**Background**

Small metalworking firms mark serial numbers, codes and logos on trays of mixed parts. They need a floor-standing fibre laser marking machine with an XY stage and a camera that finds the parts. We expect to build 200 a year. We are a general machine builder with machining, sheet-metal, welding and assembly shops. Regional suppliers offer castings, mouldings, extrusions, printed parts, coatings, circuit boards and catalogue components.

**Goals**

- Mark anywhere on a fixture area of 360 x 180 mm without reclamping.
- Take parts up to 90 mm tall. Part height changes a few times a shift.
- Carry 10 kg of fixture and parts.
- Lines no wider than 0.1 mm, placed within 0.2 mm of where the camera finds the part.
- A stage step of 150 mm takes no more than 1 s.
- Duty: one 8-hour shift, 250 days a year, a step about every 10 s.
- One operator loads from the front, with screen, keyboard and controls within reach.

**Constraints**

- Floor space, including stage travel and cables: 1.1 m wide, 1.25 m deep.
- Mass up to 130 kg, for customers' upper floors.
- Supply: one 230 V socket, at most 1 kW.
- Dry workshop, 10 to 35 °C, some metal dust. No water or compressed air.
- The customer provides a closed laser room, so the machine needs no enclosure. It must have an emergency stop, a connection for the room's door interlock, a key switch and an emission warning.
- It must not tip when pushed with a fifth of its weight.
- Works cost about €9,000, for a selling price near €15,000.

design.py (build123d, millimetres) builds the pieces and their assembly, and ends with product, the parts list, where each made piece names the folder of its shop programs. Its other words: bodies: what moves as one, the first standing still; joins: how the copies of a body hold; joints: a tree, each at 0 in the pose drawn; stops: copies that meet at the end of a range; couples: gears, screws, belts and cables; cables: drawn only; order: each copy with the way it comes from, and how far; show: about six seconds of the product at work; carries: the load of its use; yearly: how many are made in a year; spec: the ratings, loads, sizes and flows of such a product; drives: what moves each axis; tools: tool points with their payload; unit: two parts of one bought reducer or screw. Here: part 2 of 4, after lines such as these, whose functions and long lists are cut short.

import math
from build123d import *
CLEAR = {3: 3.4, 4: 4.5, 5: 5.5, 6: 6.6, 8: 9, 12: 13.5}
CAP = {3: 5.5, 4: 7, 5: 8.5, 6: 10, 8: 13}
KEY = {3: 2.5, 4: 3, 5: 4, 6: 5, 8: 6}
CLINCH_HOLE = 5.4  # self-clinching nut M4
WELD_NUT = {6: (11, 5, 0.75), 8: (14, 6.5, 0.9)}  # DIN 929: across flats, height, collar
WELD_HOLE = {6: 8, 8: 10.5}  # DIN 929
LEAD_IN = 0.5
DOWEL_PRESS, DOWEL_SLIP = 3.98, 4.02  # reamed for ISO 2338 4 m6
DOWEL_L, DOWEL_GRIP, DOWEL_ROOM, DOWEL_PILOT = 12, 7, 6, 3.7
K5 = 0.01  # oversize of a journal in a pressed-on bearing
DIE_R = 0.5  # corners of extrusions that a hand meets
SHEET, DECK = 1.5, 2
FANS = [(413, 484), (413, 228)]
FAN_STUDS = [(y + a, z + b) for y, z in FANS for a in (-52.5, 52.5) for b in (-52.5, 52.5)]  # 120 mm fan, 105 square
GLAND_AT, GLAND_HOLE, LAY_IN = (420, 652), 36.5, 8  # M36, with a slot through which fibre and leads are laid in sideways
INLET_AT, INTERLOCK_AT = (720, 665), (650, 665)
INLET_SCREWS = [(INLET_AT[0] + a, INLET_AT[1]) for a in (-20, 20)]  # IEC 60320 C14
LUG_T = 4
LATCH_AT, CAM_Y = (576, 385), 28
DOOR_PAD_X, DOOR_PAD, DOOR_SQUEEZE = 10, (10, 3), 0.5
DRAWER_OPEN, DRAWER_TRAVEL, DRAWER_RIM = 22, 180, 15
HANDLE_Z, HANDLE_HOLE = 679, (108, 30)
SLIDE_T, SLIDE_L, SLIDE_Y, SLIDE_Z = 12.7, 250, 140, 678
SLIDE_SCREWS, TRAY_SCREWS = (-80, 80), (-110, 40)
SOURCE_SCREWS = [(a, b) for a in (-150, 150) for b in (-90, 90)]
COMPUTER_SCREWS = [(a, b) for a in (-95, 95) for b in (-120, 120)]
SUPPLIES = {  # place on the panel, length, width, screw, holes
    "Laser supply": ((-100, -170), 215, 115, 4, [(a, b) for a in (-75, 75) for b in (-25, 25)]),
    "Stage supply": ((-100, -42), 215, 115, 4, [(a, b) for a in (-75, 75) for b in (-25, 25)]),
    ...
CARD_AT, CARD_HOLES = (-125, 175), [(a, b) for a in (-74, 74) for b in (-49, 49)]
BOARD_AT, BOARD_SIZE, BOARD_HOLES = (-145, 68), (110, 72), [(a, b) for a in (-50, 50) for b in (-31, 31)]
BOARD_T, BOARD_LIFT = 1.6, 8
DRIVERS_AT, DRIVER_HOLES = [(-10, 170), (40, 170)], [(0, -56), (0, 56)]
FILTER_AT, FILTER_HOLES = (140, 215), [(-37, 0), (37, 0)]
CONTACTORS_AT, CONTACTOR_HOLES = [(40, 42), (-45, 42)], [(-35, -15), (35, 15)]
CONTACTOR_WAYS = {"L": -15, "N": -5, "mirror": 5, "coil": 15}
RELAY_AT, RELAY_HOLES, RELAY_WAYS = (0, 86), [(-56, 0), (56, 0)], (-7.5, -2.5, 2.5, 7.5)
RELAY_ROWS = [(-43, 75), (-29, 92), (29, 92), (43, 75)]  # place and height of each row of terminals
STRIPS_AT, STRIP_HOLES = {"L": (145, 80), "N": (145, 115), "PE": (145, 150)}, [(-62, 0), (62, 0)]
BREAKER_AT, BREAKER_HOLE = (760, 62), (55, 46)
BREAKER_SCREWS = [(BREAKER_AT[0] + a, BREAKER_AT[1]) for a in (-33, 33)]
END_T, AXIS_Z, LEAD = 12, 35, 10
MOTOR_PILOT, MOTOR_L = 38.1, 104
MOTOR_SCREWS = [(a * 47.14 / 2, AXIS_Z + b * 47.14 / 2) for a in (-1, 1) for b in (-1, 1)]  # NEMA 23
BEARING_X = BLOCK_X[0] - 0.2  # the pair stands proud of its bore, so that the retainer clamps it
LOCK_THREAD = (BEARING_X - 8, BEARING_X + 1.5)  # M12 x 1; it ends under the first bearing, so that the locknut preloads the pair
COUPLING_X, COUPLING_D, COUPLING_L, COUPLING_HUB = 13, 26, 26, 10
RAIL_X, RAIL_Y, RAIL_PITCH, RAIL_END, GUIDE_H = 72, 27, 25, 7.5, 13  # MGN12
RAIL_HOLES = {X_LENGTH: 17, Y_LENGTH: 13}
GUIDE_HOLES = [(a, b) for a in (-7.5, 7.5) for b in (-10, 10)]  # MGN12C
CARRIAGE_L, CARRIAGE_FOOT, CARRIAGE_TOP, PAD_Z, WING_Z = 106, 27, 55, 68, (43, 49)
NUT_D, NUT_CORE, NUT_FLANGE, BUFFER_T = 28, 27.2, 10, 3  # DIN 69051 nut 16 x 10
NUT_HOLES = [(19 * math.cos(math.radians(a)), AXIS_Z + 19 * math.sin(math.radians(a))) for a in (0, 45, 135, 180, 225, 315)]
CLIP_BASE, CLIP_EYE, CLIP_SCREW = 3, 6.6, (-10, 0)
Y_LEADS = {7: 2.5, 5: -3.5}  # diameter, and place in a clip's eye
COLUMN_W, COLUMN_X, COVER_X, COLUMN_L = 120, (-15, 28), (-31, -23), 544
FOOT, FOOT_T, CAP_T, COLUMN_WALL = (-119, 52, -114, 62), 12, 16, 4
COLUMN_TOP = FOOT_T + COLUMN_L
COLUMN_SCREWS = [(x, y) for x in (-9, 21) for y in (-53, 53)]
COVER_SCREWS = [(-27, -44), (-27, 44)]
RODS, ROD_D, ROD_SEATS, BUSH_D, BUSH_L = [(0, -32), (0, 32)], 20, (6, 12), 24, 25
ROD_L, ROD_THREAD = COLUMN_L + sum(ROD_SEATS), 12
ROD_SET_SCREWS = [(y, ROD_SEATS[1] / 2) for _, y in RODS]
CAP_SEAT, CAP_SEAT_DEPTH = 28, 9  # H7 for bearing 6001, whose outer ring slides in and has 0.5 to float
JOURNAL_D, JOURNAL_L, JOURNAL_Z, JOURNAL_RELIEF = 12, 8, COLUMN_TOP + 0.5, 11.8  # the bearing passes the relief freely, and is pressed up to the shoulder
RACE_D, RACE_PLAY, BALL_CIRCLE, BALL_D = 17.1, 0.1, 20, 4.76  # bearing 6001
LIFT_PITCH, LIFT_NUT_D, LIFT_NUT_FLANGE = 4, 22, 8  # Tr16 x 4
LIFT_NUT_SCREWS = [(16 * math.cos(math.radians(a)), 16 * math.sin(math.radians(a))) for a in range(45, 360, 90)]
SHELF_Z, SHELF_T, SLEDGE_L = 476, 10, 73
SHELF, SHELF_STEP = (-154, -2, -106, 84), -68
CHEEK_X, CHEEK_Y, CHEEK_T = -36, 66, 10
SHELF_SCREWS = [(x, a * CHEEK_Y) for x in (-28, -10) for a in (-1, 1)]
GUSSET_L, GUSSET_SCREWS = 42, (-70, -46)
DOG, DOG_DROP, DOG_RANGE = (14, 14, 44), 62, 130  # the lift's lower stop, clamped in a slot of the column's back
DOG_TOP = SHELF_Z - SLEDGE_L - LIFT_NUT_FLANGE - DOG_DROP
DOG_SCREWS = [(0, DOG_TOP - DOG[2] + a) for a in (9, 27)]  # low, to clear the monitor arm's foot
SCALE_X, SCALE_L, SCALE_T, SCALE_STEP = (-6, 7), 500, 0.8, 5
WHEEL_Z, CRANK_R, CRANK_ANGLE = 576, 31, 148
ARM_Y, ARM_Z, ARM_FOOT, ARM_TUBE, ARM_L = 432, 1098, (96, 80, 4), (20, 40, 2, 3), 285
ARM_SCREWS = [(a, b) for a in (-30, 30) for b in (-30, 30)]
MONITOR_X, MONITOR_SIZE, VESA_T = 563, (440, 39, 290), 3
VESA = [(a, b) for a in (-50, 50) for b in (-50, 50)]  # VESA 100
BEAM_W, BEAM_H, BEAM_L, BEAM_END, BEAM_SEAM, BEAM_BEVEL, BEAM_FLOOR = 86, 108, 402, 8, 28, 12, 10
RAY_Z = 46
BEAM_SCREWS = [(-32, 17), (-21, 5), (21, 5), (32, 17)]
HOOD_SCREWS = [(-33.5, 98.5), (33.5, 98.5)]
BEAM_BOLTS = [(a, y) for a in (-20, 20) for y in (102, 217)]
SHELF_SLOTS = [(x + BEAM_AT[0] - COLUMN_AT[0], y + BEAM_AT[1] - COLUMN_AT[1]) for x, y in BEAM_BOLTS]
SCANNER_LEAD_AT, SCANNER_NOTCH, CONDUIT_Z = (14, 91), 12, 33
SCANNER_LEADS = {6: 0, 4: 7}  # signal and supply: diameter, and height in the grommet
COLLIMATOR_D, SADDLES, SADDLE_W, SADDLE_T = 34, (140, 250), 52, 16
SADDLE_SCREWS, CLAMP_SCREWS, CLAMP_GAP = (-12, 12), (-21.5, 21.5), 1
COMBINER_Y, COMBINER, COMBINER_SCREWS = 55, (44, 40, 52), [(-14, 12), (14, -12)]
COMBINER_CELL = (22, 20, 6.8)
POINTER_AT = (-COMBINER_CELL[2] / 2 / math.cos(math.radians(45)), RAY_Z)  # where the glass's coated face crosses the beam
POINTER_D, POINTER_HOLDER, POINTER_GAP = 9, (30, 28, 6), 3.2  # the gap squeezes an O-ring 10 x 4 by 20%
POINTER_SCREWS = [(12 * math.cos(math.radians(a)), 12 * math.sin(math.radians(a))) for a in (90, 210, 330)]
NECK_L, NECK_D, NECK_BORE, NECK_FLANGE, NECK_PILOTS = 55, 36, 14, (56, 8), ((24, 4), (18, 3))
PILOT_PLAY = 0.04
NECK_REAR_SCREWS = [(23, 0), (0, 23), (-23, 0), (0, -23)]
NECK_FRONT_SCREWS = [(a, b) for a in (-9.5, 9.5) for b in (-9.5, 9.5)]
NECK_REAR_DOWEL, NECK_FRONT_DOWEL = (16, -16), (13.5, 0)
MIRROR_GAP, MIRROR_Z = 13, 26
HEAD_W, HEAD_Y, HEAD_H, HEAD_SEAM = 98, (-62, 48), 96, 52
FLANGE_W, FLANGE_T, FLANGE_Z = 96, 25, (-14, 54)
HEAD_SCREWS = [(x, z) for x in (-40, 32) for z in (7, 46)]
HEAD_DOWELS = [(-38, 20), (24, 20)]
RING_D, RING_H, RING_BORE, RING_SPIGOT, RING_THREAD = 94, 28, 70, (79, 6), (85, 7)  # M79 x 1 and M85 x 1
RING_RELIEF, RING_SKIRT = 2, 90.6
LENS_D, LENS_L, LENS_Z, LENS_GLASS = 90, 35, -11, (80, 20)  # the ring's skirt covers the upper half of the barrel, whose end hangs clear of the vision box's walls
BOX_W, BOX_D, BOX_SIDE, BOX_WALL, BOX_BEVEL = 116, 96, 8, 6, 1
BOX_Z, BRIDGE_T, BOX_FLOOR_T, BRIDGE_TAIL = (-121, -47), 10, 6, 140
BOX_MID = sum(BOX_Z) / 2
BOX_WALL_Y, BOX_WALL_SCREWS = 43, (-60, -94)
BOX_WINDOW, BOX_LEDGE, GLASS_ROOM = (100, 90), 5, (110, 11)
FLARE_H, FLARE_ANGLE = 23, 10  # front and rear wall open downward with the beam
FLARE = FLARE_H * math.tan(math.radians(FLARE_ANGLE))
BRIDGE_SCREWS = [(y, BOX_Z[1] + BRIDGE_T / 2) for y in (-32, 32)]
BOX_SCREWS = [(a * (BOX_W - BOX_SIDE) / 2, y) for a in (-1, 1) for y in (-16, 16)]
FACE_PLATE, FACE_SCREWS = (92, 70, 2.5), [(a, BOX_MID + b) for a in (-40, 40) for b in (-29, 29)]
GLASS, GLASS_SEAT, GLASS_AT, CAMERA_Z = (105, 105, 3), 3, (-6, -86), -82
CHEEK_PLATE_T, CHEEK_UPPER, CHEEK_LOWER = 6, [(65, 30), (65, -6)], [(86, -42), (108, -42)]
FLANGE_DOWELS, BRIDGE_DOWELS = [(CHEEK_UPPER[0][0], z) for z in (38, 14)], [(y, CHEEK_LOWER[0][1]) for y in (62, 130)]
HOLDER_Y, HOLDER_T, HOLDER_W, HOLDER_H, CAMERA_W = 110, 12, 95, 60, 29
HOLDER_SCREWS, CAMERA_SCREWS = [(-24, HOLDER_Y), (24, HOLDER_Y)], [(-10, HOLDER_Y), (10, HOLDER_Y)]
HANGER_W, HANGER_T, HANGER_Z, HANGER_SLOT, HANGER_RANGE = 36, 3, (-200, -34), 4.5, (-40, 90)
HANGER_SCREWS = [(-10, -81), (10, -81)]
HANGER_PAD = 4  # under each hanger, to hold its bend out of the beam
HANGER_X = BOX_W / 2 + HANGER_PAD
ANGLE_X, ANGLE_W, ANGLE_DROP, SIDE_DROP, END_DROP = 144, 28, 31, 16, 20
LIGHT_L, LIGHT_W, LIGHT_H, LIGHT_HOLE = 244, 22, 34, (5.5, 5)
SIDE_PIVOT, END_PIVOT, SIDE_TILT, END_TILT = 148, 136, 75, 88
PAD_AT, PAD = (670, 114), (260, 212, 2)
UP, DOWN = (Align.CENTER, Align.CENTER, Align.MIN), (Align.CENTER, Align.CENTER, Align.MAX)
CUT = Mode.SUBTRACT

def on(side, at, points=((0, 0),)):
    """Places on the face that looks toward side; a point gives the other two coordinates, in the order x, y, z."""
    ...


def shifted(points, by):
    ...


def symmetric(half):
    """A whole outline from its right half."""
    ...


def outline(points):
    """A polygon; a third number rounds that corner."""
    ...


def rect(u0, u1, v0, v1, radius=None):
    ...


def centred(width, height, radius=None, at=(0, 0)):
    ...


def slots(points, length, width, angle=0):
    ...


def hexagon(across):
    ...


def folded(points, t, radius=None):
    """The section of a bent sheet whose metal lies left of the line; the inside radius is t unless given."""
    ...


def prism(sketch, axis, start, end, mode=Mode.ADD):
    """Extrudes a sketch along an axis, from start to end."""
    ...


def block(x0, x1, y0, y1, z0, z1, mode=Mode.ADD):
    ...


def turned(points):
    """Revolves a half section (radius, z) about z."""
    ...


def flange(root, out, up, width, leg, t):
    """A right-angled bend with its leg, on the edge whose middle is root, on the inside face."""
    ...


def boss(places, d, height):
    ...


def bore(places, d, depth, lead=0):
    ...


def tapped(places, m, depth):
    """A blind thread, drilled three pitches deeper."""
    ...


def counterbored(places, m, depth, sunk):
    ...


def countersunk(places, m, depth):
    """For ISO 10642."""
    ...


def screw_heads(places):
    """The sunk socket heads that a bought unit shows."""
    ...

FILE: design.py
def make_lift_stop():
    """The lift nut's flange comes down on it"""
    back = COLUMN_X[1] - COLUMN_WALL
    with BuildPart() as dog:
        prism(rect(-DOG[1] / 2, DOG[1] / 2, DOG_TOP - DOG[2], DOG_TOP, 1), "x", back - DOG[0], back)
        bore(on("+x", back, DOG_SCREWS), 6, DOG[0])
    return dog.part


def column_cover_section():
    (face, rim), side, wall = COVER_X, COLUMN_W / 2, 2.5
    half = [(face, side, 6), (rim, side, DIE_R), (rim, side - wall, DIE_R), (face + wall, side - wall, 3.5), (face + wall, 49), (rim, 48), (rim, 40), (face + wall, 39)]
    return outline(half + [(p[0], -p[1], *p[2:]) for p in reversed(half)])


def make_column_cover():
    with BuildPart() as cover:
        prism(column_cover_section(), "z", FOOT_T, COLUMN_TOP)
        tapped(on("-z", FOOT_T, COVER_SCREWS) + on("+z", COLUMN_TOP, COVER_SCREWS), 4, 11)
    return cover.part


def make_column_cap():
    with BuildPart() as cap:
        prism(rect(COVER_X[0] - 3, COLUMN_X[1] + 1, -COLUMN_W / 2, COLUMN_W / 2, 5), "z", 0, CAP_T)
        bore(on("-z", 0), CAP_SEAT, CAP_SEAT_DEPTH, LEAD_IN)
        bore(on("-z", 0), 22, CAP_T)
        bore(on("-z", 0, RODS), ROD_D, ROD_SEATS[1] + 0.5, LEAD_IN)
        bore(on("+x", COLUMN_X[1] + 1, ROD_SET_SCREWS), 6, COLUMN_X[1])
        counterbored(on("+z", CAP_T, COLUMN_SCREWS), 5, CAP_T, 5.5)
        counterbored(on("+z", CAP_T, COVER_SCREWS), 4, CAP_T, 4.5)
    return cap.part


def lift_carriage_section():
    inner, outer = CHEEK_Y - CHEEK_T / 2, CHEEK_Y + CHEEK_T / 2
    web = (COVER_X[1] + 1, COLUMN_X[0] - 1)
    half = [(17, 46, 6), (web[1], 46, 1), (web[1], inner), (SHELF[1], inner), (SHELF[1], outer), (CHEEK_X, outer), (CHEEK_X, inner), (web[0], inner)]
    return outline(half + [(p[0], -p[1], *p[2:]) for p in reversed(half)])


def make_lift_carriage():
    with BuildPart() as carriage:
        prism(lift_carriage_section(), "z", -SLEDGE_L, 0)
        bore(on("+z", 0, RODS) + on("-z", -SLEDGE_L, RODS), BUSH_D, SLEDGE_L / 2, LEAD_IN)
        bore(on("-z", -SLEDGE_L), LIFT_NUT_D, SLEDGE_L, LEAD_IN)
        tapped(on("-z", -SLEDGE_L, LIFT_NUT_SCREWS), 4, 10)
        tapped(on("+z", 0, SHELF_SCREWS), 5, 12)
    return carriage.part


def make_lift_shelf():
    (x0, x1, y0, y1), gap, ear = SHELF, CHEEK_Y - CHEEK_T / 2, CHEEK_Y + 8
    with BuildPart() as shelf:
        prism(outline([(x0, y0, 3), (SHELF_STEP, y0, 3), (SHELF_STEP, -ear, 6.5), (x1, -ear), (x1, -gap),
                       (CHEEK_X, -gap, 5.5), (CHEEK_X, gap, 5.5), (x1, gap), (x1, y1, 3), (x0, y1, 3)]), "z", 0, SHELF_T)
        prism(slots(SHELF_SLOTS, 20, CLEAR[5], 90), "z", 0, SHELF_T, CUT)
        bore(on("+z", SHELF_T, SHELF_SCREWS), CLEAR[5], SHELF_T)
        countersunk(on("+z", SHELF_T, [(x, a * CHEEK_Y) for x in GUSSET_SCREWS for a in (-1, 1)]), 5, SHELF_T)
    return shelf.part


def make_gusset():
    with BuildPart() as gusset:
        prism(outline([(CHEEK_X, 0), (CHEEK_X - GUSSET_L, 0), (CHEEK_X - GUSSET_L, -12), (CHEEK_X - 18, -38), (CHEEK_X, -38)]), "y", -CHEEK_T / 2, CHEEK_T / 2)
        tapped(on("+z", 0, [(x, 0) for x in GUSSET_SCREWS]), 5, 12)
    return gusset.part


def scale_ticks():
    """Height and length of each tick."""
    return [(z, 9 if z % 50 == 0 else 6 if z % 10 == 0 else 3.5) for z in range(SCALE_STEP, SCALE_L, SCALE_STEP)]


def make_height_scale():
    with BuildPart() as strip:
        prism(rect(*SCALE_X, 0, SCALE_L), "y", 0, SCALE_T)
        with BuildSketch(Plane.XZ):
            for z, length in scale_ticks():
                with Locations((SCALE_X[0] + 1 + length / 2, z)):
                    Rectangle(length, 0.2)
        extrude(amount=-0.3, mode=CUT)
    return strip.part


def make_arm_foot():
    with BuildPart() as foot:
        prism(centred(*ARM_FOOT[:2], 5), "x", 0, ARM_FOOT[2])
        bore(on("-x", 0, ARM_SCREWS), CLEAR[5], ARM_FOOT[2])
    return foot.part


def make_arm_tube():
    w, h, wall, radius = ARM_TUBE
    with BuildPart() as tube:
        prism(centred(w, h, radius), "x", 0, ARM_L)
        prism(centred(w - 2 * wall, h - 2 * wall, radius - wall), "x", 0, ARM_L, CUT)
    return tube.part


def make_monitor_plate():
    with BuildPart() as plate:
        prism(centred(118, 118, 8), "y", 0, VESA_T)
        bore(on("-y", 0, VESA), CLEAR[4], VESA_T)
    return plate.part


# ---------------------------------------------------------------- Beam housing


def beam_base_section():
    side = BEAM_W / 2
    return outline(symmetric([(side, 0, DIE_R), (side, BEAM_SEAM), (side - 4, BEAM_SEAM), (side - 4, BEAM_SEAM + 2.4), (side - 2.4, BEAM_SEAM + 2.4), (side - 2.4, BEAM_SEAM + 5),
                              (side - 6.5, BEAM_SEAM + 5), (side - 6.5, 22, 2), (27, 22, 2), (27, BEAM_FLOOR)]))


def make_beam_base():
    with BuildPart() as base:
        prism(beam_base_section(), "y", BEAM_END, BEAM_END + BEAM_L)
        tapped(on("-y", BEAM_END, BEAM_SCREWS) + on("+y", BEAM_END + BEAM_L, BEAM_SCREWS), 4, 14)
        bore(on("-z", 0, BEAM_BOLTS), 5, BEAM_FLOOR)
        counterbored(on("-z", 0, [(x, y) for x in SADDLE_SCREWS for y in SADDLES] + shifted(COMBINER_SCREWS, (0, COMBINER_Y))), 4, BEAM_FLOOR, 4.5)
    return base.part


def beam_cover_section():
    """Its two lips slide into the grooves of the base."""
    side, wall = BEAM_W / 2, 2
    outer = symmetric([(side - 3.6, BEAM_SEAM + wall), (side - 3.6, BEAM_SEAM), (side, BEAM_SEAM), (side, BEAM_H - BEAM_BEVEL, 4), (side - BEAM_BEVEL, BEAM_H, 4)])
    inner = symmetric([(side - wall, BEAM_SEAM + wall), (side - wall, BEAM_H - 14), (side - 14, BEAM_H - 14, 4), (side - 14, BEAM_H - wall)])
    return outline(outer + inner[::-1])


def make_beam_cover():
    with BuildPart() as cover:
        prism(beam_cover_section(), "y", BEAM_END, BEAM_END + BEAM_L)
        tapped(on("+y", BEAM_END + BEAM_L, HOOD_SCREWS), 3, 9)
    return cover.part


def beam_end():
    side, top = BEAM_W / 2 + 0.5, BEAM_H + 0.5
    prism(outline(symmetric([(side, 0, 2), (side, top - BEAM_BEVEL, 4), (side - BEAM_BEVEL, top, 4)])), "y", 0, BEAM_END)


def make_beam_front_plate():
    with BuildPart() as plate:
        beam_end()
        counterbored(on("-y", 0, BEAM_SCREWS), 4, BEAM_END, 4)
        bore(on("-y", 0, [(0, RAY_Z)]), NECK_PILOTS[0][0], BEAM_END, LEAD_IN)
        bore(on("-y", 0, shifted(NECK_REAR_SCREWS, (0, RAY_Z))), CLEAR[4], BEAM_END)
        bore(on("-y", 0, shifted([NECK_REAR_DOWEL], (0, RAY_Z))), DOWEL_PRESS, BEAM_END)
        prism(slots(shifted([SCANNER_LEAD_AT], (0, 10)), 20, SCANNER_NOTCH, 90), "y", 0, BEAM_END, CUT)
    return plate.part


def make_beam_rear_plate():
    with BuildPart() as plate:
        beam_end()
        counterbored(on("+y", BEAM_END, BEAM_SCREWS), 4, BEAM_END, 4)
        bore(on("+y", BEAM_END, HOOD_SCREWS), CLEAR[3], BEAM_END)
        bore(on("+y", BEAM_END, [(0, CONDUIT_Z)]), GLAND_HOLE, BEAM_END)
        block(-LAY_IN / 2, LAY_IN / 2, 0, BEAM_END, 0, CONDUIT_Z, CUT)
    return plate.part


def make_collimator_saddle():
    with BuildPart() as saddle:
        prism(rect(-SADDLE_W / 2, SADDLE_W / 2, BEAM_FLOOR, RAY_Z), "y", -SADDLE_T / 2, SADDLE_T / 2)
        bore(on("+y", SADDLE_T / 2, [(0, RAY_Z)]), COLLIMATOR_D, SADDLE_T)
        tapped(on("-z", BEAM_FLOOR, [(x, 0) for x in SADDLE_SCREWS]), 4, 9)
        tapped(on("+z", RAY_Z, [(x, 0) for x in CLAMP_SCREWS]), 4, 10)
    return saddle.part


def make_collimator_cap():
    with BuildPart() as cap:
        prism(rect(-SADDLE_W / 2, SADDLE_W / 2, RAY_Z + CLAMP_GAP, RAY_Z + 23), "y", -SADDLE_T / 2, SADDLE_T / 2)
        bore(on("+y", SADDLE_T / 2, [(0, RAY_Z)]), COLLIMATOR_D, SADDLE_T)
        bore(on("+z", RAY_Z + 23, [(x, 0) for x in CLAMP_SCREWS]), CLEAR[4], 23)
    return cap.part


def make_combiner_mount():
    w, d, h = COMBINER
    with BuildPart() as mount:
        prism(centred(w, d, 2), "z", BEAM_FLOOR, BEAM_FLOOR + h)
        prism(slots([(0, 0)], 24, 7, 45), "z", RAY_Z - 10, BEAM_FLOOR + h, CUT)
        bore(on("+y", d / 2, [(0, RAY_Z)]), 13, d)
        bore(on("+x", w / 2, [POINTER_AT]), POINTER_D + 2, w / 2)
        tapped(on("+x", w / 2, shifted(POINTER_SCREWS, POINTER_AT)), 3, 8)
        tapped(on("-z", BEAM_FLOOR, COMBINER_SCREWS), 4, 9)
    return mount.part


def make_pointer_holder():
    """Three screws tip it on an O-ring, by 3 degrees each way, until the red spot lies on the mark"""
    w, h, t = POINTER_HOLDER
    with BuildPart() as holder:
        prism(centred(w, h, 3, (0, 2)), "x", 0, t)
        bore(on("+x", t), POINTER_D, t)
        bore(on("+x", t, POINTER_SCREWS), CLEAR[3], t)
        bore(on("+y", w / 2, [(t / 2, 0)]), 3, w / 2)
    return holder.part


def neck_profile():
    """Radius and z of the neck's outside, from the housing's end to the head's."""
    (rear, rear_l), (front, front_l) = [((d - PILOT_PLAY) / 2, length) for d, length in NECK_PILOTS]
    rim, c = NECK_FLANGE[0] / 2, LEAD_IN
    return [(rear - c, -rear_l), (rear, c - rear_l), (rear, 0), (rim, 0), (rim, NECK_FLANGE[1] - c), (rim - c, NECK_FLANGE[1]), (NECK_D / 2, NECK_FLANGE[1]),
            (NECK_D / 2, NECK_L), (front, NECK_L), (front, NECK_L + front_l - c), (front - c, NECK_L + front_l)]


def make_neck():
    profile = neck_profile()
    with BuildPart() as neck:
        turned([(NECK_BORE / 2, profile[0][1]), *profile, (NECK_BORE / 2, profile[-1][1])])
        bore(on("-z", 0, NECK_REAR_SCREWS), 4, NECK_FLANGE[1])
        tapped(on("+z", NECK_L, NECK_FRONT_SCREWS), 4, 12)
        bore(on("-z", 0, [NECK_REAR_DOWEL]), DOWEL_SLIP, NECK_FLANGE[1])
        bore(on("+z", NECK_L, [NECK_FRONT_DOWEL]), DOWEL_SLIP, DOWEL_ROOM)
    return neck.part


def make_head_flange():
    front, back, inlet = HEAD_Y[1], HEAD_Y[1] + FLANGE_T, (-MIRROR_GAP, MIRROR_Z)
    with BuildPart() as plate:
        prism(rect(-FLANGE_W / 2, FLANGE_W / 2, *FLANGE_Z, 2), "y", front, back)
        bore(on("+y", back, [inlet]), NECK_BORE, FLANGE_T)
        bore(on("+y", back, [inlet]), NECK_PILOTS[1][0], NECK_PILOTS[1][1] + 1, LEAD_IN)
        counterbored(on("-y", front, shifted(NECK_FRONT_SCREWS, inlet)), 4, FLANGE_T, 5)
        counterbored(on("+y", back, HEAD_SCREWS), 4, FLANGE_T, 7)
        bore(on("-y", front, HEAD_DOWELS + shifted([NECK_FRONT_DOWEL], inlet)), DOWEL_PRESS, FLANGE_T)
        bore(on("-x", -FLANGE_W / 2, FLANGE_DOWELS) + on("+x", FLANGE_W / 2, FLANGE_DOWELS), DOWEL_SLIP, DOWEL_ROOM)
        tapped(on("-x", -FLANGE_W / 2, CHEEK_UPPER) + on("+x", FLANGE_W / 2, CHEEK_UPPER), 4, 8)
    return plate.part


def make_lens_ring():
    (spigot, high), (thread, deep), r = RING_SPIGOT, RING_THREAD, RING_D / 2
    root = LENS_Z + deep
    with BuildPart() as ring:
        turned([(RING_BORE / 2, high), (spigot / 2 - 0.8, high), (spigot / 2, high - 0.8), (spigot / 2, RING_RELIEF), (spigot / 2 - 0.8, RING_RELIEF), (spigot / 2 - 0.8, 0), (r, 0),
                (r, LEAD_IN - RING_H), (r - LEAD_IN, -RING_H), (RING_SKIRT / 2, -RING_H), (RING_SKIRT / 2, LENS_Z), (thread / 2, LENS_Z), (thread / 2, root), (thread / 2 + 0.2, root),
                (thread / 2 + 0.2, root + RING_RELIEF), (RING_BORE / 2, root + RING_RELIEF)])
    return ring.part


# ---------------------------------------------------------------- Vision box and lights


def make_vision_cheek():
    low, knee = BOX_Z[1] - 2, BOX_Z[1] + 19
    with BuildPart() as cheek:
        prism(outline([(56, FLANGE_Z[1], 1), (56, low, 1), (BRIDGE_TAIL, low, 1), (BRIDGE_TAIL, knee, 1), (75, knee, 6), (75, FLANGE_Z[1], 1)]), "x", 0, CHEEK_PLATE_T)
        bore(on("-x", 0, CHEEK_UPPER + CHEEK_LOWER), CLEAR[4], CHEEK_PLATE_T)
        bore(on("-x", 0, FLANGE_DOWELS + BRIDGE_DOWELS), DOWEL_PRESS, CHEEK_PLATE_T)
    return cheek.part


def box_plan():
    x, y, c = BOX_W / 2, BOX_D / 2, BOX_BEVEL
    return [(x - c, -y), (x, c - y), (x, y - c), (x - c, y)]


def make_vision_bridge():
    top, half, back = BOX_Z[1] + BRIDGE_T, BOX_W / 2 - BOX_SIDE, BOX_D / 2
    with BuildPart() as bridge:
        prism(outline(symmetric([(half, -back), (half, back), (FLANGE_W / 2, back + 4, 6.5), (FLANGE_W / 2, BRIDGE_TAIL, 3)])), "z", BOX_Z[1], top)
        bore(on("+z", top), LENS_D + 1, BRIDGE_T, LEAD_IN)
        tapped(on("-x", -half, BRIDGE_SCREWS) + on("+x", half, BRIDGE_SCREWS), 3, 9)
        counterbored(on("+z", top, HOLDER_SCREWS), 4, BRIDGE_T, 4.5)
        tapped(on("-x", -FLANGE_W / 2, CHEEK_LOWER) + on("+x", FLANGE_W / 2, CHEEK_LOWER), 4, 8)
        bore(on("-x", -FLANGE_W / 2, BRIDGE_DOWELS) + on("+x", FLANGE_W / 2, BRIDGE_DOWELS), DOWEL_SLIP, DOWEL_ROOM)
    return bridge.part


def glass_slot():
    return slots([GLASS_AT], GLASS[1], GLASS[2] + 0.2, 45)


def make_vision_right_side():
    inner, outer = BOX_W / 2 - BOX_SIDE, BOX_W / 2
    with BuildPart() as side:
        prism(outline([(inner, -BOX_D / 2), *box_plan(), (inner, BOX_D / 2)]), "z", BOX_Z[0], BOX_Z[1] + BRIDGE_T)
        block(outer, HANGER_X, -HANGER_W / 2, HANGER_W / 2, BOX_Z[0], BOX_Z[1] + BRIDGE_T)
        prism(glass_slot(), "x", inner, inner + GLASS_SEAT, CUT)
        countersunk(on("+x", outer, [(a * BOX_WALL_Y, z) for a in (-1, 1) for z in BOX_WALL_SCREWS] + BRIDGE_SCREWS), 3, BOX_SIDE)
        bore(on("+x", HANGER_X, HANGER_SCREWS), 4, BOX_SIDE + HANGER_PAD)
        tapped(on("-z", BOX_Z[0], BOX_SCREWS[2:]), 3, 8)
    return side.part


def make_vision_left_side():
    with BuildPart() as side:
        add(make_vision_right_side())
        mirror(about=Plane.YZ, mode=Mode.REPLACE)
    return side.part


def vision_wall(inward):
    half, face, (low, high) = BOX_W / 2 - BOX_SIDE, inward * BOX_WALL / 2, BOX_Z
    prism(outline([(-face, low), (face - inward * FLARE, low), (face, low + FLARE_H), (face, high), (-face, high)]), "x", -half, half)
    tapped(on("-x", -half, [(0, z) for z in BOX_WALL_SCREWS]) + on("+x", half, [(0, z) for z in BOX_WALL_SCREWS]), 3, 9)


def make_vision_front_wall():
    with BuildPart() as wall:
        vision_wall(1)
        prism(centred(66, 52, 6, (0, BOX_MID)), "y", -BOX_WALL / 2, BOX_WALL / 2, CUT)  # to clean the glass through
        bore(on("-y", -BOX_WALL / 2, FACE_SCREWS), 3, BOX_WALL)
    return wall.part


def make_vision_rear_wall():
    with BuildPart() as wall:
        vision_wall(-1)
        bore(on("+y", BOX_WALL / 2, [(0, CAMERA_Z)]), 36, BOX_WALL, LEAD_IN)
    return wall.part


def make_vision_face_plate():
    with BuildPart() as plate:
        prism(centred(*FACE_PLATE[:2], 4, (0, BOX_MID)), "y", -FACE_PLATE[2], 0)
        countersunk(on("-y", -FACE_PLATE[2], FACE_SCREWS), 3, FACE_PLATE[2])
    return plate.part


def make_vision_floor():
    """The front of its window is wider, and takes the lower edge of the glass."""
    low, x, y, wide = BOX_Z[0] - BOX_FLOOR_T, BOX_WINDOW[0] / 2, BOX_WINDOW[1] / 2, GLASS_ROOM[0] / 2
    with BuildPart() as floor:
        prism(outline(symmetric(box_plan()[:2] + shifted(box_plan()[2:], (0, BOX_LEDGE)))), "z", low, BOX_Z[0])
        prism(outline(symmetric([(wide, -y, 3.5), (wide, GLASS_ROOM[1] - y, 3.5), (x, GLASS_ROOM[1] - y, 1), (x, y, 6)])), "z", low, BOX_Z[0], CUT)
        countersunk(on("-z", low, BOX_SCREWS), 3, BOX_FLOOR_T)
    return floor.part


def make_camera_holder():
    front, back, low = HOLDER_Y - HOLDER_T / 2, HOLDER_Y + HOLDER_T / 2, BOX_Z[1] - HOLDER_H
    with BuildPart() as holder:
        prism(rect(-HOLDER_W / 2, HOLDER_W / 2, low, BOX_Z[1], 2), "y", front, back)
        prism(rect(-34, 34, CAMERA_Z - CAMERA_W / 2, BOX_Z[1] - 12, 6), "y", front, back, CUT)
        bore(on("+z", BOX_Z[1], HOLDER_SCREWS), 4, 12)
        bore(on("-z", low, CAMERA_SCREWS), CLEAR[3], 13)
    return holder.part


def make_light_hanger():
    low, high = HANGER_Z
    with BuildPart() as hanger:
        prism(folded([(HANGER_X, high), (HANGER_X, low), (ANGLE_X + 12, low)], HANGER_T), "y", -HANGER_W / 2, HANGER_W / 2)
        prism(slots(shifted(HANGER_SCREWS, (0, -sum(HANGER_RANGE) / 2)), HANGER_RANGE[1] - HANGER_RANGE[0], HANGER_SLOT, 90), "x", HANGER_X, HANGER_X + HANGER_T, CUT)
        prism(slots([(ANGLE_X - 32, 0)], 72, HANGER_SLOT), "z", low, low + HANGER_T, CUT)
    return hanger.part


def make_light_angle():
    """Carries a side light between its tabs, and one end of the front and the rear light on its ears."""
    half, end, ear = ANGLE_W / 2, LIGHT_L / 2 + DECK, ANGLE_X - LIGHT_L / 2
    with BuildPart() as angle:
        prism(folded([(end, -ANGLE_DROP), (end, 0), (-end, 0), (-end, -ANGLE_DROP)], DECK), "x", -half, half)
        fillet(angle.edges().filter_by(Axis.Y).group_by(Axis.Z)[0].group_by(Axis.X)[0], 4)
        for way in (-1, 1):
            block(half, ear - 2 * DECK, way * (end - DECK), way * end, -ANGLE_DROP, -7)
            flange((ear - 2 * DECK, way * end, -(ANGLE_DROP + 7) / 2), (1, 0, 0), (0, way, 0), ANGLE_DROP - 7, 26, DECK)
        tips = angle.edges().filter_by(Axis.X).group_by(Axis.Y)
        fillet(tips[0] + tips[-1], 4)
        bore(on("+z", 0), CLEAR[4], DECK)
        prism(slots([(0, -SIDE_DROP)], 12, HANGER_SLOT), "y", -end, end, CUT)
        for way in (-1, 1):
            prism(slots([(way * END_PIVOT, -END_DROP)], 7, HANGER_SLOT, -way * 50), "x", ear - DECK, ear, CUT)
    return angle.part


def make_interface_board():
    with BuildPart() as board:
        prism(centred(*BOARD_SIZE), "z", 0, BOARD_T)
        bore(on("-z", 0, BOARD_HOLES), 3.2, BOARD_T)
    return board.part


# ---------------------------------------------------------------- Standard parts


def shank(m, length):
    return [(0, -length), (0.38 * m, -length), (m / 2, 0.12 * m - length)]


def make_cap_screw(m, length):
    with BuildPart() as screw:  # ISO 4762
        turned([*shank(m, length), (m / 2, 0), (CAP[m] / 2, 0), (CAP[m] / 2, 0.9 * m), (0.45 * CAP[m], m), (0, m)])
        prism(hexagon(KEY[m]), "z", 0.45 * m, m, CUT)
    return screw.part


def make_button_screw(m, length):
    with BuildPart() as screw:  # ISO 7380
        turned([*shank(m, length), (m / 2, 0), (0.95 * m, 0), (0.95 * m, 0.2 * m, 0.2 * m), (0.4 * m, 0.55 * m), (0, 0.55 * m)])
        prism(hexagon(0.62 * m), "z", 0.2 * m, m, CUT)
    return screw.part


def make_countersunk_screw(m, length):
    with BuildPart() as screw:  # ISO 10642
        turned([*shank(m, length), (m / 2, -0.62 * m), (1.12 * m, 0), (0, 0)])
        prism(hexagon(0.62 * m), "z", -0.44 * m, 0, CUT)
    return screw.part


def make_set_screw(m, length):
    with BuildPart() as screw:  # ISO 4026
        turned([*shank(m, length), (m / 2, 0), (0, 0)])
        prism(hexagon(m / 2), "z", -2, 0, CUT)
    return screw.part


def make_nut(m, across, height):
    with BuildPart() as nut:
        turned([(m / 2, 0), (across / 2, 0), (0.58 * across, 0.06 * across), (0.58 * across, height - 0.06 * across), (across / 2, height), (m / 2, height)])
        prism(hexagon(across), "z", 0, height, Mode.INTERSECT)
    return nut.part

def make_weld_nut(m):
    across, height, collar = WELD_NUT[m]
    with BuildPart() as nut:  # DIN 929
        add(make_nut(m, across, height))
        boss(on("-z", 0), WELD_HOLE[m] - 0.2, collar)
        bore(on("-z", -collar), m, collar)
    return nut.part


def make_o_ring(inner, cord):
    with BuildPart() as ring:
        Torus((inner + cord) / 2, cord / 2)
    return ring.part


def make_door_pad():
    d, height = DOOR_PAD
    with BuildPart() as pad:
        turned([(0, -height), (d / 2 - 0.8, -height), (d / 2, 0), (0, 0)])
    return pad.part


def make_ring(inner, outer, height):
    """Washers, bushes, buffers, standoffs and the rings of bearings."""
    with BuildPart() as ring:
        boss(on("+z", 0), outer, height)
        bore(on("-z", 0), inner, height)
    return ring.part


def make_pin(d, length):
    with BuildPart() as pin:
        boss(on("+z", 0), d, length)
        chamfer(pin.edges().filter_by(GeomType.CIRCLE), 0.4)
    return pin.part


def make_clinch_nut():
    with BuildPart() as nut:
        turned([(2, -0.9), (CLINCH_HOLE / 2, -0.9), (CLINCH_HOLE / 2, 0), (3.95, 0), (3.95, 2), (2, 2)])
    return nut.part


def make_weld_stud():
    with BuildPart() as stud:  # ISO 13918 PT
        turned([(0, 0), (2.75, 0), (2.75, 0.8), (2, 0.8), (2, 34.5), (1.5, 35), (0, 35)])
    return stud.part


def make_insert_nut():
    with BuildPart() as nut:  # ISO 10511 M4
        add(make_nut(4, 7, 3.2))
        turned([(2, 3.2), (3.3, 3.2), (2.8, 5), (2, 5)])
    return nut.part


def make_e_clip():
    with BuildPart() as clip:  # DIN 6799
        add(make_ring(5, 11, 0.7))
        block(0, 6, -2.05, 2.05, 0, 0.7, CUT)
    return clip.part


# ---------------------------------------------------------------- Bought units: cabinet


def make_levelling_foot():
    with BuildPart() as foot:
        turned([(0, 0), (35, 0, 6), (35, 24, 8), (14, 34), (6, 34), (6, 61), (0, 61)])  # the rear panel passes over it
    return foot.part


def make_fan():
    with BuildPart() as fan:
        prism(centred(120, 120, 6), "z", 0, 25)
        bore(on("-z", 0), 116, 25)
        corners = on("-z", 0, [(y - FANS[0][0], z - FANS[0][1]) for y, z in FAN_STUDS[:4]])
        bore(corners, CLEAR[4], 25)
        bore(corners, 6, 1)
        boss(on("+z", 3), 42, 22)
        block(-59, 59, -2, 2, 22, 25)
        block(-2, 2, -59, 59, 22, 25)
        with Locations((0, 0, 12)):
            with PolarLocations(37, 7):
                Box(38, 22, 1.5, rotation=(40, 0, 0))
    return fan.part


def make_latch_body():
    with BuildPart() as body:
        prism(rect(-13, 13, -73, 13, 3), "y", -4, 0)
        prism(centred(19, 19, 1, (0, -50)), "y", -4, -2, CUT)
        prism(centred(16, 16, 1, (0, -50)), "y", -5, -2)
        boss(on("+y", 0), 16, CAM_Y - 0.2)
        bore(on("-y", -4), 10.1, CAM_Y + 4)
    return body.part


def make_latch_lever():
    with BuildPart() as lever:
        prism(rect(-9, 9, -38, 9, 3), "y", -6.5, -4)
        boss(on("+y", -4), 10, CAM_Y + 4)
        prism(centred(7, 7), "y", CAM_Y, CAM_Y + LUG_T - 0.2)
        bore(on("+y", CAM_Y + LUG_T), 4, 10)
    return lever.part


def make_slide_outer():
    with BuildPart() as slide:
        prism(outline([(0, -17.5), (10, -17.5), (10, -12), (1.5, -12), (1.5, 12), (10, 12), (10, 17.5), (0, 17.5)]), "y", 3 - SLIDE_L / 2, SLIDE_L / 2)
        bore(on("-x", 0, [(y, 0) for y in SLIDE_SCREWS]), CLEAR[4], 1.5)
        for y in (SLIDE_L / 2 - 3, SLIDE_L / 2 - 10 - DRAWER_TRAVEL):
            block(1.5, 4.5, y, y + 3, 5, 10)
    return slide.part


def make_slide_inner():
    back = SLIDE_L / 2 - 3 - DRAWER_OPEN
    with BuildPart() as slide:
        block(5, SLIDE_T, back - SLIDE_L + 8, back, -11.95, 11.95)
        block(2, 5, back - 4, back, 5.5, 9.5)
        bore(on("+x", SLIDE_T, [(y, 0) for y in SLIDE_SCREWS]), 10, 8)
        bore(on("+x", SLIDE_T, [(y, 0) for y in TRAY_SCREWS]), 4, 8)
    return slide.part


def make_drawer_handle():
    w, h = HANDLE_HOLE
    with BuildPart() as handle:
        prism(centred(w + 10, h + 9, 2), "y", -2, 0)
        prism(centred(w - 0.3, h - 0.3), "y", 0, 13)
        prism(outline([(SHEET, -h / 2 - 0.5), (6, 0.15 - h / 2), (6, h / 2 - 0.15), (SHEET, h / 2 + 0.5)]), "x", -15, 15)
        prism(centred(w - 3, h - 3), "y", -2, 11.7, CUT)
    return handle.part


def make_keyboard():
    with BuildPart() as keyboard:
        prism(centred(440, 135, 6), "z", 0, 14)
        with Locations((0, 0, 14)):
            with GridLocations(19, 19, 22, 6):
                Box(16, 16, 6, align=UP)
    return keyboard.part


def make_gland(m, inner, across, thread, height):
    with BuildPart() as gland:  # EN 60423, pitch 1.5
        turned([(inner / 2, -thread), (m / 2, -thread), (m / 2, 0), (m / 2 + 1.5, 7), (m / 2 + 1.5, height - 4), (m / 2 - 1, height), (inner / 2, height)])
        add(make_nut(inner, across, 6))
    return gland.part


def make_grommet(hole, wall, inner):
    r = hole / 2
    with BuildPart() as grommet:
        turned([(inner / 2, 2), (r + 2, 2), (r + 2, 0), (r, 0), (r, -wall), (r + 1, -wall), (r, -wall - 2), (inner / 2, -wall - 2)])
    return grommet.part


def make_scanner_gland():
    """It is opened round the finished cable and slid down its notch; the cover keeps it there."""
    top, lip = BEAM_H - SCANNER_LEAD_AT[1], 2
    with BuildPart() as grommet:
        for start, length, more in ((-lip, lip, lip), (0, BEAM_END, 0), (BEAM_END, lip, lip)):
            half = SCANNER_NOTCH / 2 + more
            block(-half, half, start, start + length, 0, top - more)
            boss(on("+y", start), 2 * half, length)
        for d, z in SCANNER_LEADS.items():
            bore(on("-y", -lip, [(0, z)]), d, BEAM_END + 2 * lip)
    return grommet.part


def make_mains_inlet():
    with BuildPart() as inlet:  # IEC 60320 C14
        prism(centred(50, 36, 4), "z", -5, 0)
        prism(centred(27, 31, 2), "z", -28, 3)
        block(-11, 11, -4, 12, -12, 3, CUT)
        for x, y in ((-7, 2), (0, 6), (7, 2)):
            block(x - 1, x + 1, y - 2, y + 2, -12, 0)
        bore(on("+z", 0, [(x - INLET_AT[0], 0) for x, _ in INLET_SCREWS]), 3, 5)
    return inlet.part


def make_signal_socket():
    with BuildPart() as socket:  # IEC 61076-2-104, M8
        turned([(0, -7), (4, -7), (4, 0), (6, 0), (6, 3), (5, 3), (5, 12), (3.5, 16), (0, 16)])
    return socket.part


def make_laser_source():
    with BuildPart() as source:
        prism(centred(314, 215, 4), "z", 0, 4)
        prism(centred(286, 215, 4), "z", 4, 95)
        for y in range(-90, 11, 10):
            block(-143, 143, y - 3, y + 3, 12, 50, CUT)
        bore(on("+z", 4, SOURCE_SCREWS), CLEAR[4], 4)
        boss(on("+x", 143, [(40, 60)]), 16, 20)
        block(143, 151, -80, -27, 66, 78)
        block(143, 153, 70, 95, 25, 40)
    return source.part


def make_computer():
    with BuildPart() as computer:
        prism(centred(210, 300, 4), "z", 0, 2)
        prism(centred(170, 320, 4), "z", 2, 330)
        bore(on("+z", 2, COMPUTER_SCREWS), CLEAR[4], 2)
        prism(slots([(0, z) for z in range(40, 200, 16)], 110, 6), "y", -160, -157, CUT)
        boss(on("-y", -160, [(0, 280)]), 18, 2)
        block(-70, -25, 158, 160, 130, 300, CUT)
    return computer.part


def make_supply(name):
    """The terminals look toward the middle of the panel, and lie under a finger-safe cover."""
    at, length, width, m, holes = SUPPLIES[name]
    end = math.copysign(length / 2, -at[0])
    step = end - math.copysign(14, end)
    with BuildPart() as supply:
        prism(centred(length, width), "z", 0, 30)
        block(step, end, 3 - width / 2, width / 2 - 3, 25, 30, CUT)
        bore(on("+z", 25, [((step + end) / 2, y) for y in range(-30, 31, 10)]), 6.5, 7)
        prism(slots([(0, y) for y in range(-28, 29, 8)], length / 2, 3), "z", 28, 30, CUT)
        bore(on("-z", 0, holes), m, 5.5)
    return supply.part


def make_marking_card():
    with BuildPart() as card:
        prism(centred(160, 110, 3), "z", 0, BOARD_T)
        bore(on("-z", 0, CARD_HOLES), 3.2, BOARD_T)
        for x0, x1, y0, y1, h in ((-62, -10, 40, 53, 13), (5, 45, 40, 53, 13), (-78, -62, -6, 6, 11), (66, 78, -35, 35, 13), (-50, 40, -53, -43, 13), (-14, 14, -14, 14, 3)):
            block(x0, x1, y0, y1, BOARD_T, BOARD_T + h)
    return card.part


def make_stepper_driver():
    with BuildPart() as driver:
        prism(centred(34, 122), "z", 0, 3)
        prism(centred(34, 102), "z", 3, 66)
        block(-2, 10, -48, 48, 66, 76)
        for z in range(10, 60, 8):
            block(-17, -9, -51, 51, z, z + 5, CUT)
        bore(on("-z", 0, DRIVER_HOLES), CLEAR[4], 3)
    return driver.part


def make_mains_filter():
    with BuildPart() as can:
        prism(centred(86, 30, 6), "z", 0, 3)
        prism(centred(60, 50, 3), "z", 0, 30)
        bore(on("-z", 0, FILTER_HOLES), CLEAR[4], 3)
    return can.part


def make_contactor():
    with BuildPart() as contactor:
        prism(centred(80, 45, 2), "z", 0, 3)
        prism(outline(symmetric([(29, 3), (29, 52), (14, 52), (14, 58)])), "y", -22.5, 22.5)
        bore(on("+z", 52, [(x, y) for x in (-22, 22) for y in CONTACTOR_WAYS.values()]), 6, 5)
        bore(on("-z", 0, CONTACTOR_HOLES), CLEAR[4], 3)
    return contactor.part


def make_safety_relay():
    (inner, high), (outer, low) = RELAY_ROWS[2:]
    with BuildPart() as relay:
        prism(centred(124, 22.5, 2), "z", 0, 3)
        prism(outline(symmetric([(outer + 7, 3), (outer + 7, low), (inner + 7, low), (inner + 7, high), (inner - 7, high), (inner - 7, 105)])), "y", -11.25, 11.25)
        for x, z in RELAY_ROWS:
            bore(on("+z", z, [(x, y) for y in RELAY_WAYS]), 4.2, 5)
        bore(on("-z", 0, RELAY_HOLES), CLEAR[4], 3)
    return relay.part


def make_terminal_strip():
    with BuildPart() as strip:
        prism(centred(134, 30, 2), "z", 0, 3)
        prism(centred(112, 30), "z", 3, 24)
        bore(on("+z", 24, [(x, y) for x in range(-48, 49, 12) for y in (-8, 8)]), 6, 6)
        bore(on("-z", 0, STRIP_HOLES), CLEAR[4], 3)
    return strip.part


def make_push_button():
    with BuildPart() as button:
        turned([(0, -32), (9, -32), (9, -16), (11, -16), (11, 0), (14.5, 0), (14.5, 2), (13, 3.5), (11, 3.5), (11, 1.5), (10.5, 1.5), (10.5, 2.5),
                (8.5, 2.5), (8.5, 2), (7.5, 2), (7.5, 2.5), (0, 2.5)])
    return button.part


def make_key_switch():
    with BuildPart() as switch:
        turned([(0, -32), (9, -32), (9, -16), (11, -16), (11, 0), (14.5, 0), (14.5, 2), (13, 3.5), (8, 3.5), (8, 6), (0, 6)])
        prism(outline(symmetric([(4, 6), (4, 9), (9, 11, 2), (9, 24, 5)])), "x", -1, 1)
    return switch.part


def make_stop_button():
    with BuildPart() as button:
        turned([(0, -32), (9, -32), (9, -16), (11, -16), (11, 0), (14.5, 0), (14.5, 4), (9, 4), (9, 9), (17, 9), (17, 16, 4), (0, 18)])
    return button.part


def make_breaker():
    w, h = BREAKER_HOLE
    with BuildPart() as breaker:
        prism(centred(w - 1, h - 1), "z", -50, 5)
        prism(centred(74, 20), "z", -8, -SHEET)
        block(-4, 24, -12, -4, 5, 14)
        block(-22, -14, -12, -4, 5, 8)
        bore(on("+z", -SHEET, [(x - BREAKER_AT[0], 0) for x, _ in BREAKER_SCREWS]), 3, 6.5)
    return breaker.part


def make_light_controller():
    knobs = [(-25, 19), (45, 19)]
    with BuildPart() as box:
        prism(rect(-64, 64, 0, 34, 2), "y", -51, 51)
        for z in range(4, 16, 3):
            for x in (-64, 63):
                block(x, x + 1, -49, 49, z, z + 1.5, CUT)
        prism(rect(-61, 61, -65, -49, 2), "z", 0, 1.5)
        prism(slots([(-33, -58), (33, -58)], 16, 4), "z", 0, 1.5, CUT)
        prism(slots([(0, -62)], 8, 6, 90), "z", 0, 1.5, CUT)
        boss(on("-y", -51, knobs), 17, 3)
        boss(on("-y", -54, knobs), 13, 11)
        bore(on("-y", -65, knobs), 10, 0.5)
        boss(on("-y", -51, [(-52, 25), (16, 25)]), 5, 2)
        screw_heads(on("-y", -51, [(x, z) for x in (-60, 60) for z in (6, 30)]))
    return box.part


def make_monitor():
    w, d, h = MONITOR_SIZE
    with BuildPart() as monitor:
        prism(centred(w, h, 4), "y", -d, 18 - d)
        with BuildSketch(Plane.XZ.offset(d - 18)):
            RectangleRounded(w - 50, h - 40, 20)
        with BuildSketch(Plane.XZ):
            RectangleRounded(w - 160, h - 110, 20)
        loft()
        prism(centred(w - 28, h - 34, at=(0, 4)), "y", -d, 3 - d, CUT)
        prism(outline(symmetric([(110, -h / 2 - 16), (104, -h / 2)])), "y", 2 - d, 16 - d)
        bore(on("+y", 0, VESA), 4, 9)
    return monitor.part


def make_screen():
    w, d, h = MONITOR_SIZE
    with BuildPart() as screen:
        prism(centred(w - 28, h - 34, at=(0, 4)), "y", 2 - d, 3 - d)
    return screen.part


def make_mouse_pad():
    with BuildPart() as pad:
        prism(centred(*PAD[:2], 16), "z", 0, PAD[2])
    return pad.part


def make_mouse():
    with BuildPart() as mouse:
        for z, x, length, width in ((0, 0, 54, 29), (10, 0, 57, 31), (22, -4, 49, 27), (32, -10, 31, 18), (36, -13, 10, 6)):
            with BuildSketch(Plane.XY.offset(z)):
                with Locations((x, 0)):
                    Ellipse(length, width)
        loft()
        boss(on("+y", -3, [(28, 22)]), 20, 6)
    return mouse.part


def make_steel_rule():
    with BuildPart() as rule:
        prism(rect(0, 315, -12.5, 12.5), "z", 0, 1)
        with BuildSketch(Plane.XY.offset(1)):
            with Locations((155, 0)):
                with GridLocations(10, 18, 30, 2):
                    Rectangle(0.5, 6)
        extrude(amount=-0.2, mode=CUT)
    return rule.part


# ---------------------------------------------------------------- Bought units: stage and column


def make_motor_stator():
    """NEMA 23 with the encoder in its rear cap; the shaft points along z."""
    corners = [(y, z - AXIS_Z) for y, z in MOTOR_SCREWS]
    with BuildPart() as motor:
        prism(centred(57, 57, 4), "z", -5, 0)
        for start, end, half in ((-82, -5, 28.2), (-MOTOR_L, -82, 28.5)):
            prism(outline(symmetric([(18, -half), (half, -18), (half, 18), (18, half)])), "z", start, end)
        chamfer(motor.edges().group_by(Axis.Z)[0], 1.5)
        bore(on("+z", -5, corners), 8, MOTOR_L)
        bore(on("+z", 0, corners), CLEAR[4], 5)
        boss(on("+z", 0), MOTOR_PILOT - 0.05, 1.6)
        bore(on("+z", 1.6), 8.05, 96)
        bore(on("+z", -12), 36, 64)
        bore(on("-z", -MOTOR_L), 9, 2)
    return motor.part


def make_motor_rotor():
    with BuildPart() as rotor:
        turned([(0, -94), (4, -94), (4, -75.9), (17.7, -75.9), (17.7, -12.1), (4, -12.1), (4, 23.5), (3.5, 24), (0, 24)])
        block(3.5, 4, -4, 4, 9, 24, CUT)
    return rotor.part


def make_coupling():
    """Two clamp hubs, with a pack of spring discs on each side of the middle ring."""
    r, far = COUPLING_D / 2, COUPLING_L - COUPLING_HUB
    with BuildPart() as coupling:
        turned([(4, 0), (r, 0), (r, COUPLING_HUB), (9, COUPLING_HUB), (9, COUPLING_HUB + 1.5), (r, COUPLING_HUB + 1.5), (r, far - 1.5), (9, far - 1.5), (9, far), (r, far),
                (r, COUPLING_L), (4, COUPLING_L), (4, far), (6, far), (6, COUPLING_HUB), (4, COUPLING_HUB)])
        for z in (0, far):
            screw = [(8, z + COUPLING_HUB / 2)]
            block(0, r, -0.5, 0.5, z, z + COUPLING_HUB, CUT)
            bore(on("+y", r, screw), 6, r - 4.5)
            boss(on("+y", -4, screw), 3, 8.5)
            boss(on("+y", 4.5, screw), 5.5, 3)
    return coupling.part


def make_ball_screw(length):
    thread, shoulder, end = LOCK_THREAD[0], BEARING_X + 16, length - END_T
    with BuildPart() as screw:  # the ball track is left plain
        turned([(0, 28), (3.5, 28), (4, 28.5), (4, thread), (5.5, thread), (6, thread + 0.5), (6, shoulder), (8, shoulder),
                (8, end - 2), (6.5, end - 2), (6.5, end), (5 + K5 / 2, end), (5 + K5 / 2, end + 7.5), (4.5, end + 8), (0, end + 8)])
    return screw.part


def make_locknut():
    with BuildPart() as nut:
        turned([(6, 0), (11, 0), (11, 6), (8.5, 6), (8.5, 8), (6, 8)])
        prism(centred(19, 19), "z", 0, 8, Mode.INTERSECT)
    return nut.part


def make_ball_nut():
    face = CARRIAGE_L / 2
    with BuildPart() as nut:
        boss(on("+x", face, [(0, AXIS_Z)]), 48, NUT_FLANGE)
        block(face, face + NUT_FLANGE, -24, 24, AXIS_Z - 20, AXIS_Z + 20, Mode.INTERSECT)
        boss(on("-x", face, [(0, AXIS_Z)]), NUT_D - 0.04, 33)
        bore(on("+x", face + NUT_FLANGE, [(0, AXIS_Z)]), 16.1, 43)
        bore(on("+x", face + NUT_FLANGE, NUT_HOLES), CLEAR[5], NUT_FLANGE)
        bore(on("+x", face + NUT_FLANGE, NUT_HOLES), 9, 5)
    return nut.part


def make_rail(length):
    holes = [(RAIL_END + k * RAIL_PITCH, 0) for k in range(RAIL_HOLES[length])]
    with BuildPart() as rail:  # MGN12
        prism(outline(symmetric([(6, 0), (6, 4.5), (5, 5.5), (6, 6.5), (6, 8)])), "x", 0, holes[-1][0] + RAIL_END)
        bore(on("+z", 8, holes), 3.5, 8)
        bore(on("+z", 8, holes), 6, 4.5)
    return rail.part


def make_guide_block():
    with BuildPart() as guide:  # MGN12C
        block(-17.35, 17.35, -13.5, 13.5, 3, GUIDE_H)
        prism(outline(symmetric([(6.04, 0), (6.04, 4.5), (5.04, 5.5), (6.04, 6.5), (6.04, 8.04)])), "x", -18, 18, CUT)
        bore(on("+z", GUIDE_H, GUIDE_HOLES), 3, 3.5)
    return guide.part


def make_axis_sensor():
    with BuildPart() as sensor:
        prism(centred(25, 8, 1), "z", 0, 5.5)
        countersunk(on("+z", 5.5), 3, 5.5)
    return sensor.part


def make_cable_clip():
    """Both Y leads run through its eye, along x"""
    with BuildPart() as clip:
        prism(rect(CLIP_SCREW[0] - 7, 4, -7.5, 7.5, 2), "z", 0, CLIP_BASE)
        prism(outline(symmetric([(7.5, 0), (7.5, CLIP_EYE + 5, 4)])), "x", -4, 4)
        for d, y in Y_LEADS.items():
            bore(on("+x", 4, [(y, CLIP_EYE)]), d + 0.1, 8)
        countersunk(on("+z", CLIP_BASE, [CLIP_SCREW]), 4, CLIP_BASE)
    return clip.part


def make_guide_rod():
    with BuildPart() as rod:
        add(make_pin(ROD_D - 0.01, ROD_L))
        tapped(on("-z", 0), 6, ROD_THREAD)
    return rod.part


def make_lift_screw():
    seat, relief, end = (JOURNAL_D + K5) / 2, JOURNAL_RELIEF / 2, JOURNAL_Z + JOURNAL_L
    with BuildPart() as screw:  # the trapezoidal thread is left plain
        turned([(0, 9.6), (4.5, 9.6), (5, 10), (5, 14), (8, 14), (8, JOURNAL_Z), (seat, JOURNAL_Z), (seat, end), (relief, end + LEAD_IN), (relief, WHEEL_Z),
                (4.99, WHEEL_Z), (4.99, WHEEL_Z + 21.5), (4.5, WHEEL_Z + 22), (0, WHEEL_Z + 22)])
        block(4, 6, -5, 5, WHEEL_Z + 2, WHEEL_Z + 22, CUT)
    return screw.part


def make_lift_bearing_inner():
    with BuildPart() as ring:
        add(make_ring(JOURNAL_D, RACE_D, JOURNAL_L))
        with Locations((0, 0, JOURNAL_L / 2)):
            Torus(BALL_CIRCLE / 2, (BALL_D + RACE_PLAY) / 2, mode=CUT)
    return ring.part


def make_lift_bearing_outer():
    """With its shields and its balls, which run in the inner ring's groove; the row of balls is one bead"""
    with BuildPart() as ring:
        add(make_ring(RACE_D + RACE_PLAY, CAP_SEAT, JOURNAL_L))
        with Locations((0, 0, JOURNAL_L / 2)):
            Torus(BALL_CIRCLE / 2, BALL_D / 2)
    return ring.part


def make_lift_nut():
    with BuildPart() as nut:
        turned([(8.05, -LIFT_NUT_FLANGE), (21, -LIFT_NUT_FLANGE), (21, 0), (LIFT_NUT_D / 2 - 0.02, 0), (LIFT_NUT_D / 2 - 0.02, 28), (8.05, 28)])
        bore(on("+z", 0, LIFT_NUT_SCREWS), CLEAR[4], LIFT_NUT_FLANGE)
    return nut.part


def make_hand_wheel():
    with BuildPart() as wheel:
        turned([(5, 0), (14, 0), (14, 14), (42.5, 17, 2), (42.5, 37, 2), (23, 37), (19, 26), (5, 26)])
        with PolarLocations(53, 12, 15):
            Cylinder(12, 37, align=UP, mode=CUT)
        bore(on("+z", 37, [(CRANK_R, 0)]), 6, 13)
        bore(on("+x", 14, [(0, 8)]), 5, 10)
    return wheel.part


def make_crank_handle():
    with BuildPart() as handle:
        turned([(0, -10), (3, -10), (3, 0), (7, 0), (10, 44), (10, 50, 3), (0, 50)])
    return handle.part


# ---------------------------------------------------------------- Bought units: optics


def make_collimator():
    r = COLLIMATOR_D / 2
    with BuildPart() as collimator:
        turned([(0, 4), (6, 4), (6, 0), (r - 1, 0), (r, 1), (r, 190), (8, 200), (5, 235), (0, 235)])
    return collimator.part


def make_glass(width, height, t):
    with BuildPart() as glass:
        Box(width, height, t)
    return glass.part


def make_combiner_glass():
    """A 2 mm plate, flush with the front of its cell."""
    with BuildPart() as cell:
        Box(*COMBINER_CELL)
        bore(on("-z", -COMBINER_CELL[2] / 2), 17, COMBINER_CELL[2] - 2)
    return cell.part


def make_scan_head_body():
    half, (front, back) = HEAD_W / 2, HEAD_Y
    with BuildPart() as body:
        prism(rect(-half, half, front, back, 2), "z", 0, HEAD_SEAM)
        chamfer(body.edges().group_by(Axis.Z)[0] + body.edges().group_by(Axis.Z)[-1], 0.5)
        prism(rect(10 - half, half - 10, front + 4, back - 10, 3), "z", 9, HEAD_SEAM, CUT)
        prism(rect(-52, 30, 8, 43), "x", -half, 8 - half, CUT)
        bore(on("-z", 0), RING_SPIGOT[0], 7)
        bore(on("-z", 0), 34, 9)
        bore(on("+y", back, [(-MIRROR_GAP, MIRROR_Z)]), 10, 10)
        bore(on("+y", back, HEAD_SCREWS), 4, 8.5)
        bore(on("+y", back, HEAD_DOWELS), DOWEL_SLIP, 7)
        screw_heads(on("-y", front, [(-24, 7), (35, 7), (36, 46)]))
        block(-27.3, -26.7, front, front + 0.4, 0, HEAD_SEAM, CUT)
    return body.part


def make_scan_head_lid():
    half, (front, back) = HEAD_W / 2, HEAD_Y
    with BuildPart() as lid:
        prism(rect(-half, half, front, back, 2), "z", HEAD_SEAM, HEAD_H)
        chamfer(lid.edges().group_by(Axis.Z)[-1], 1)
        prism(rect(4 - half, half - 4, front + 4, back - 4, 3), "z", HEAD_SEAM, HEAD_H - 3, CUT)
        screw_heads(on("-y", front, [(30, 56)]) + on("-x", -half, [(-36, 56), (20, 56)]))
        prism(centred(40, 15, 3, (1, 74)), "y", back, back + 30)  # D-sub 15 with its plug
    return lid.part


def make_scan_head_heat_sink():
    with BuildPart() as sink:
        prism(rect(-52, 30, 8, 43), "x", 0.5 - HEAD_W / 2, 8 - HEAD_W / 2)
        for k in range(8):
            block(-HEAD_W / 2, 6 - HEAD_W / 2, -52, 30, 9.4 + 4.2 * k, 12.2 + 4.2 * k, CUT)
    return sink.part


GALVOS = [Pos(-MIRROR_GAP, 0, MIRROR_Z) * Rot(0, 0, -45), Pos(0, 0, MIRROR_Z) * Rot(90, 0, 0) * Rot(0, 0, -45)]


def make_galvo_block():
    with BuildPart() as mount:
        block(-16, 16, -42, -22, 9, 62)
        block(-28, 4, -22, 15, 44, 62)
        for place in GALVOS:
            bore([place * Pos(0, 0, 56)], 22, 40)
    return mount.part


def make_galvo_stator():
    with BuildPart() as stator:
        turned([(2.03, 16), (11, 16), (11, 56), (0, 56), (0, 50), (4, 50), (4, 22), (2.03, 22)])
    return stator.part


def make_galvo_rotor():
    """Magnet, shaft and mirror."""
    with BuildPart() as rotor:
        turned([(0, 9), (2, 9), (2, 22.05), (3.9, 22.05), (3.9, 49.95), (0, 49.95)])
        prism(outline(symmetric([(4, -10), (7, -6), (7, 6), (4, 10)])), "y", -0.75, 0.75)
    return rotor.part


def make_galvo_card():
    with BuildPart() as card:
        block(0, 1.6, -38, 38, 12, 84)
        for y, z in ((-20, 26), (14, 26), (-12, 62), (20, 66)):
            block(1.6, 6, y - 8, y + 8, z - 7, z + 7)
    return card.part
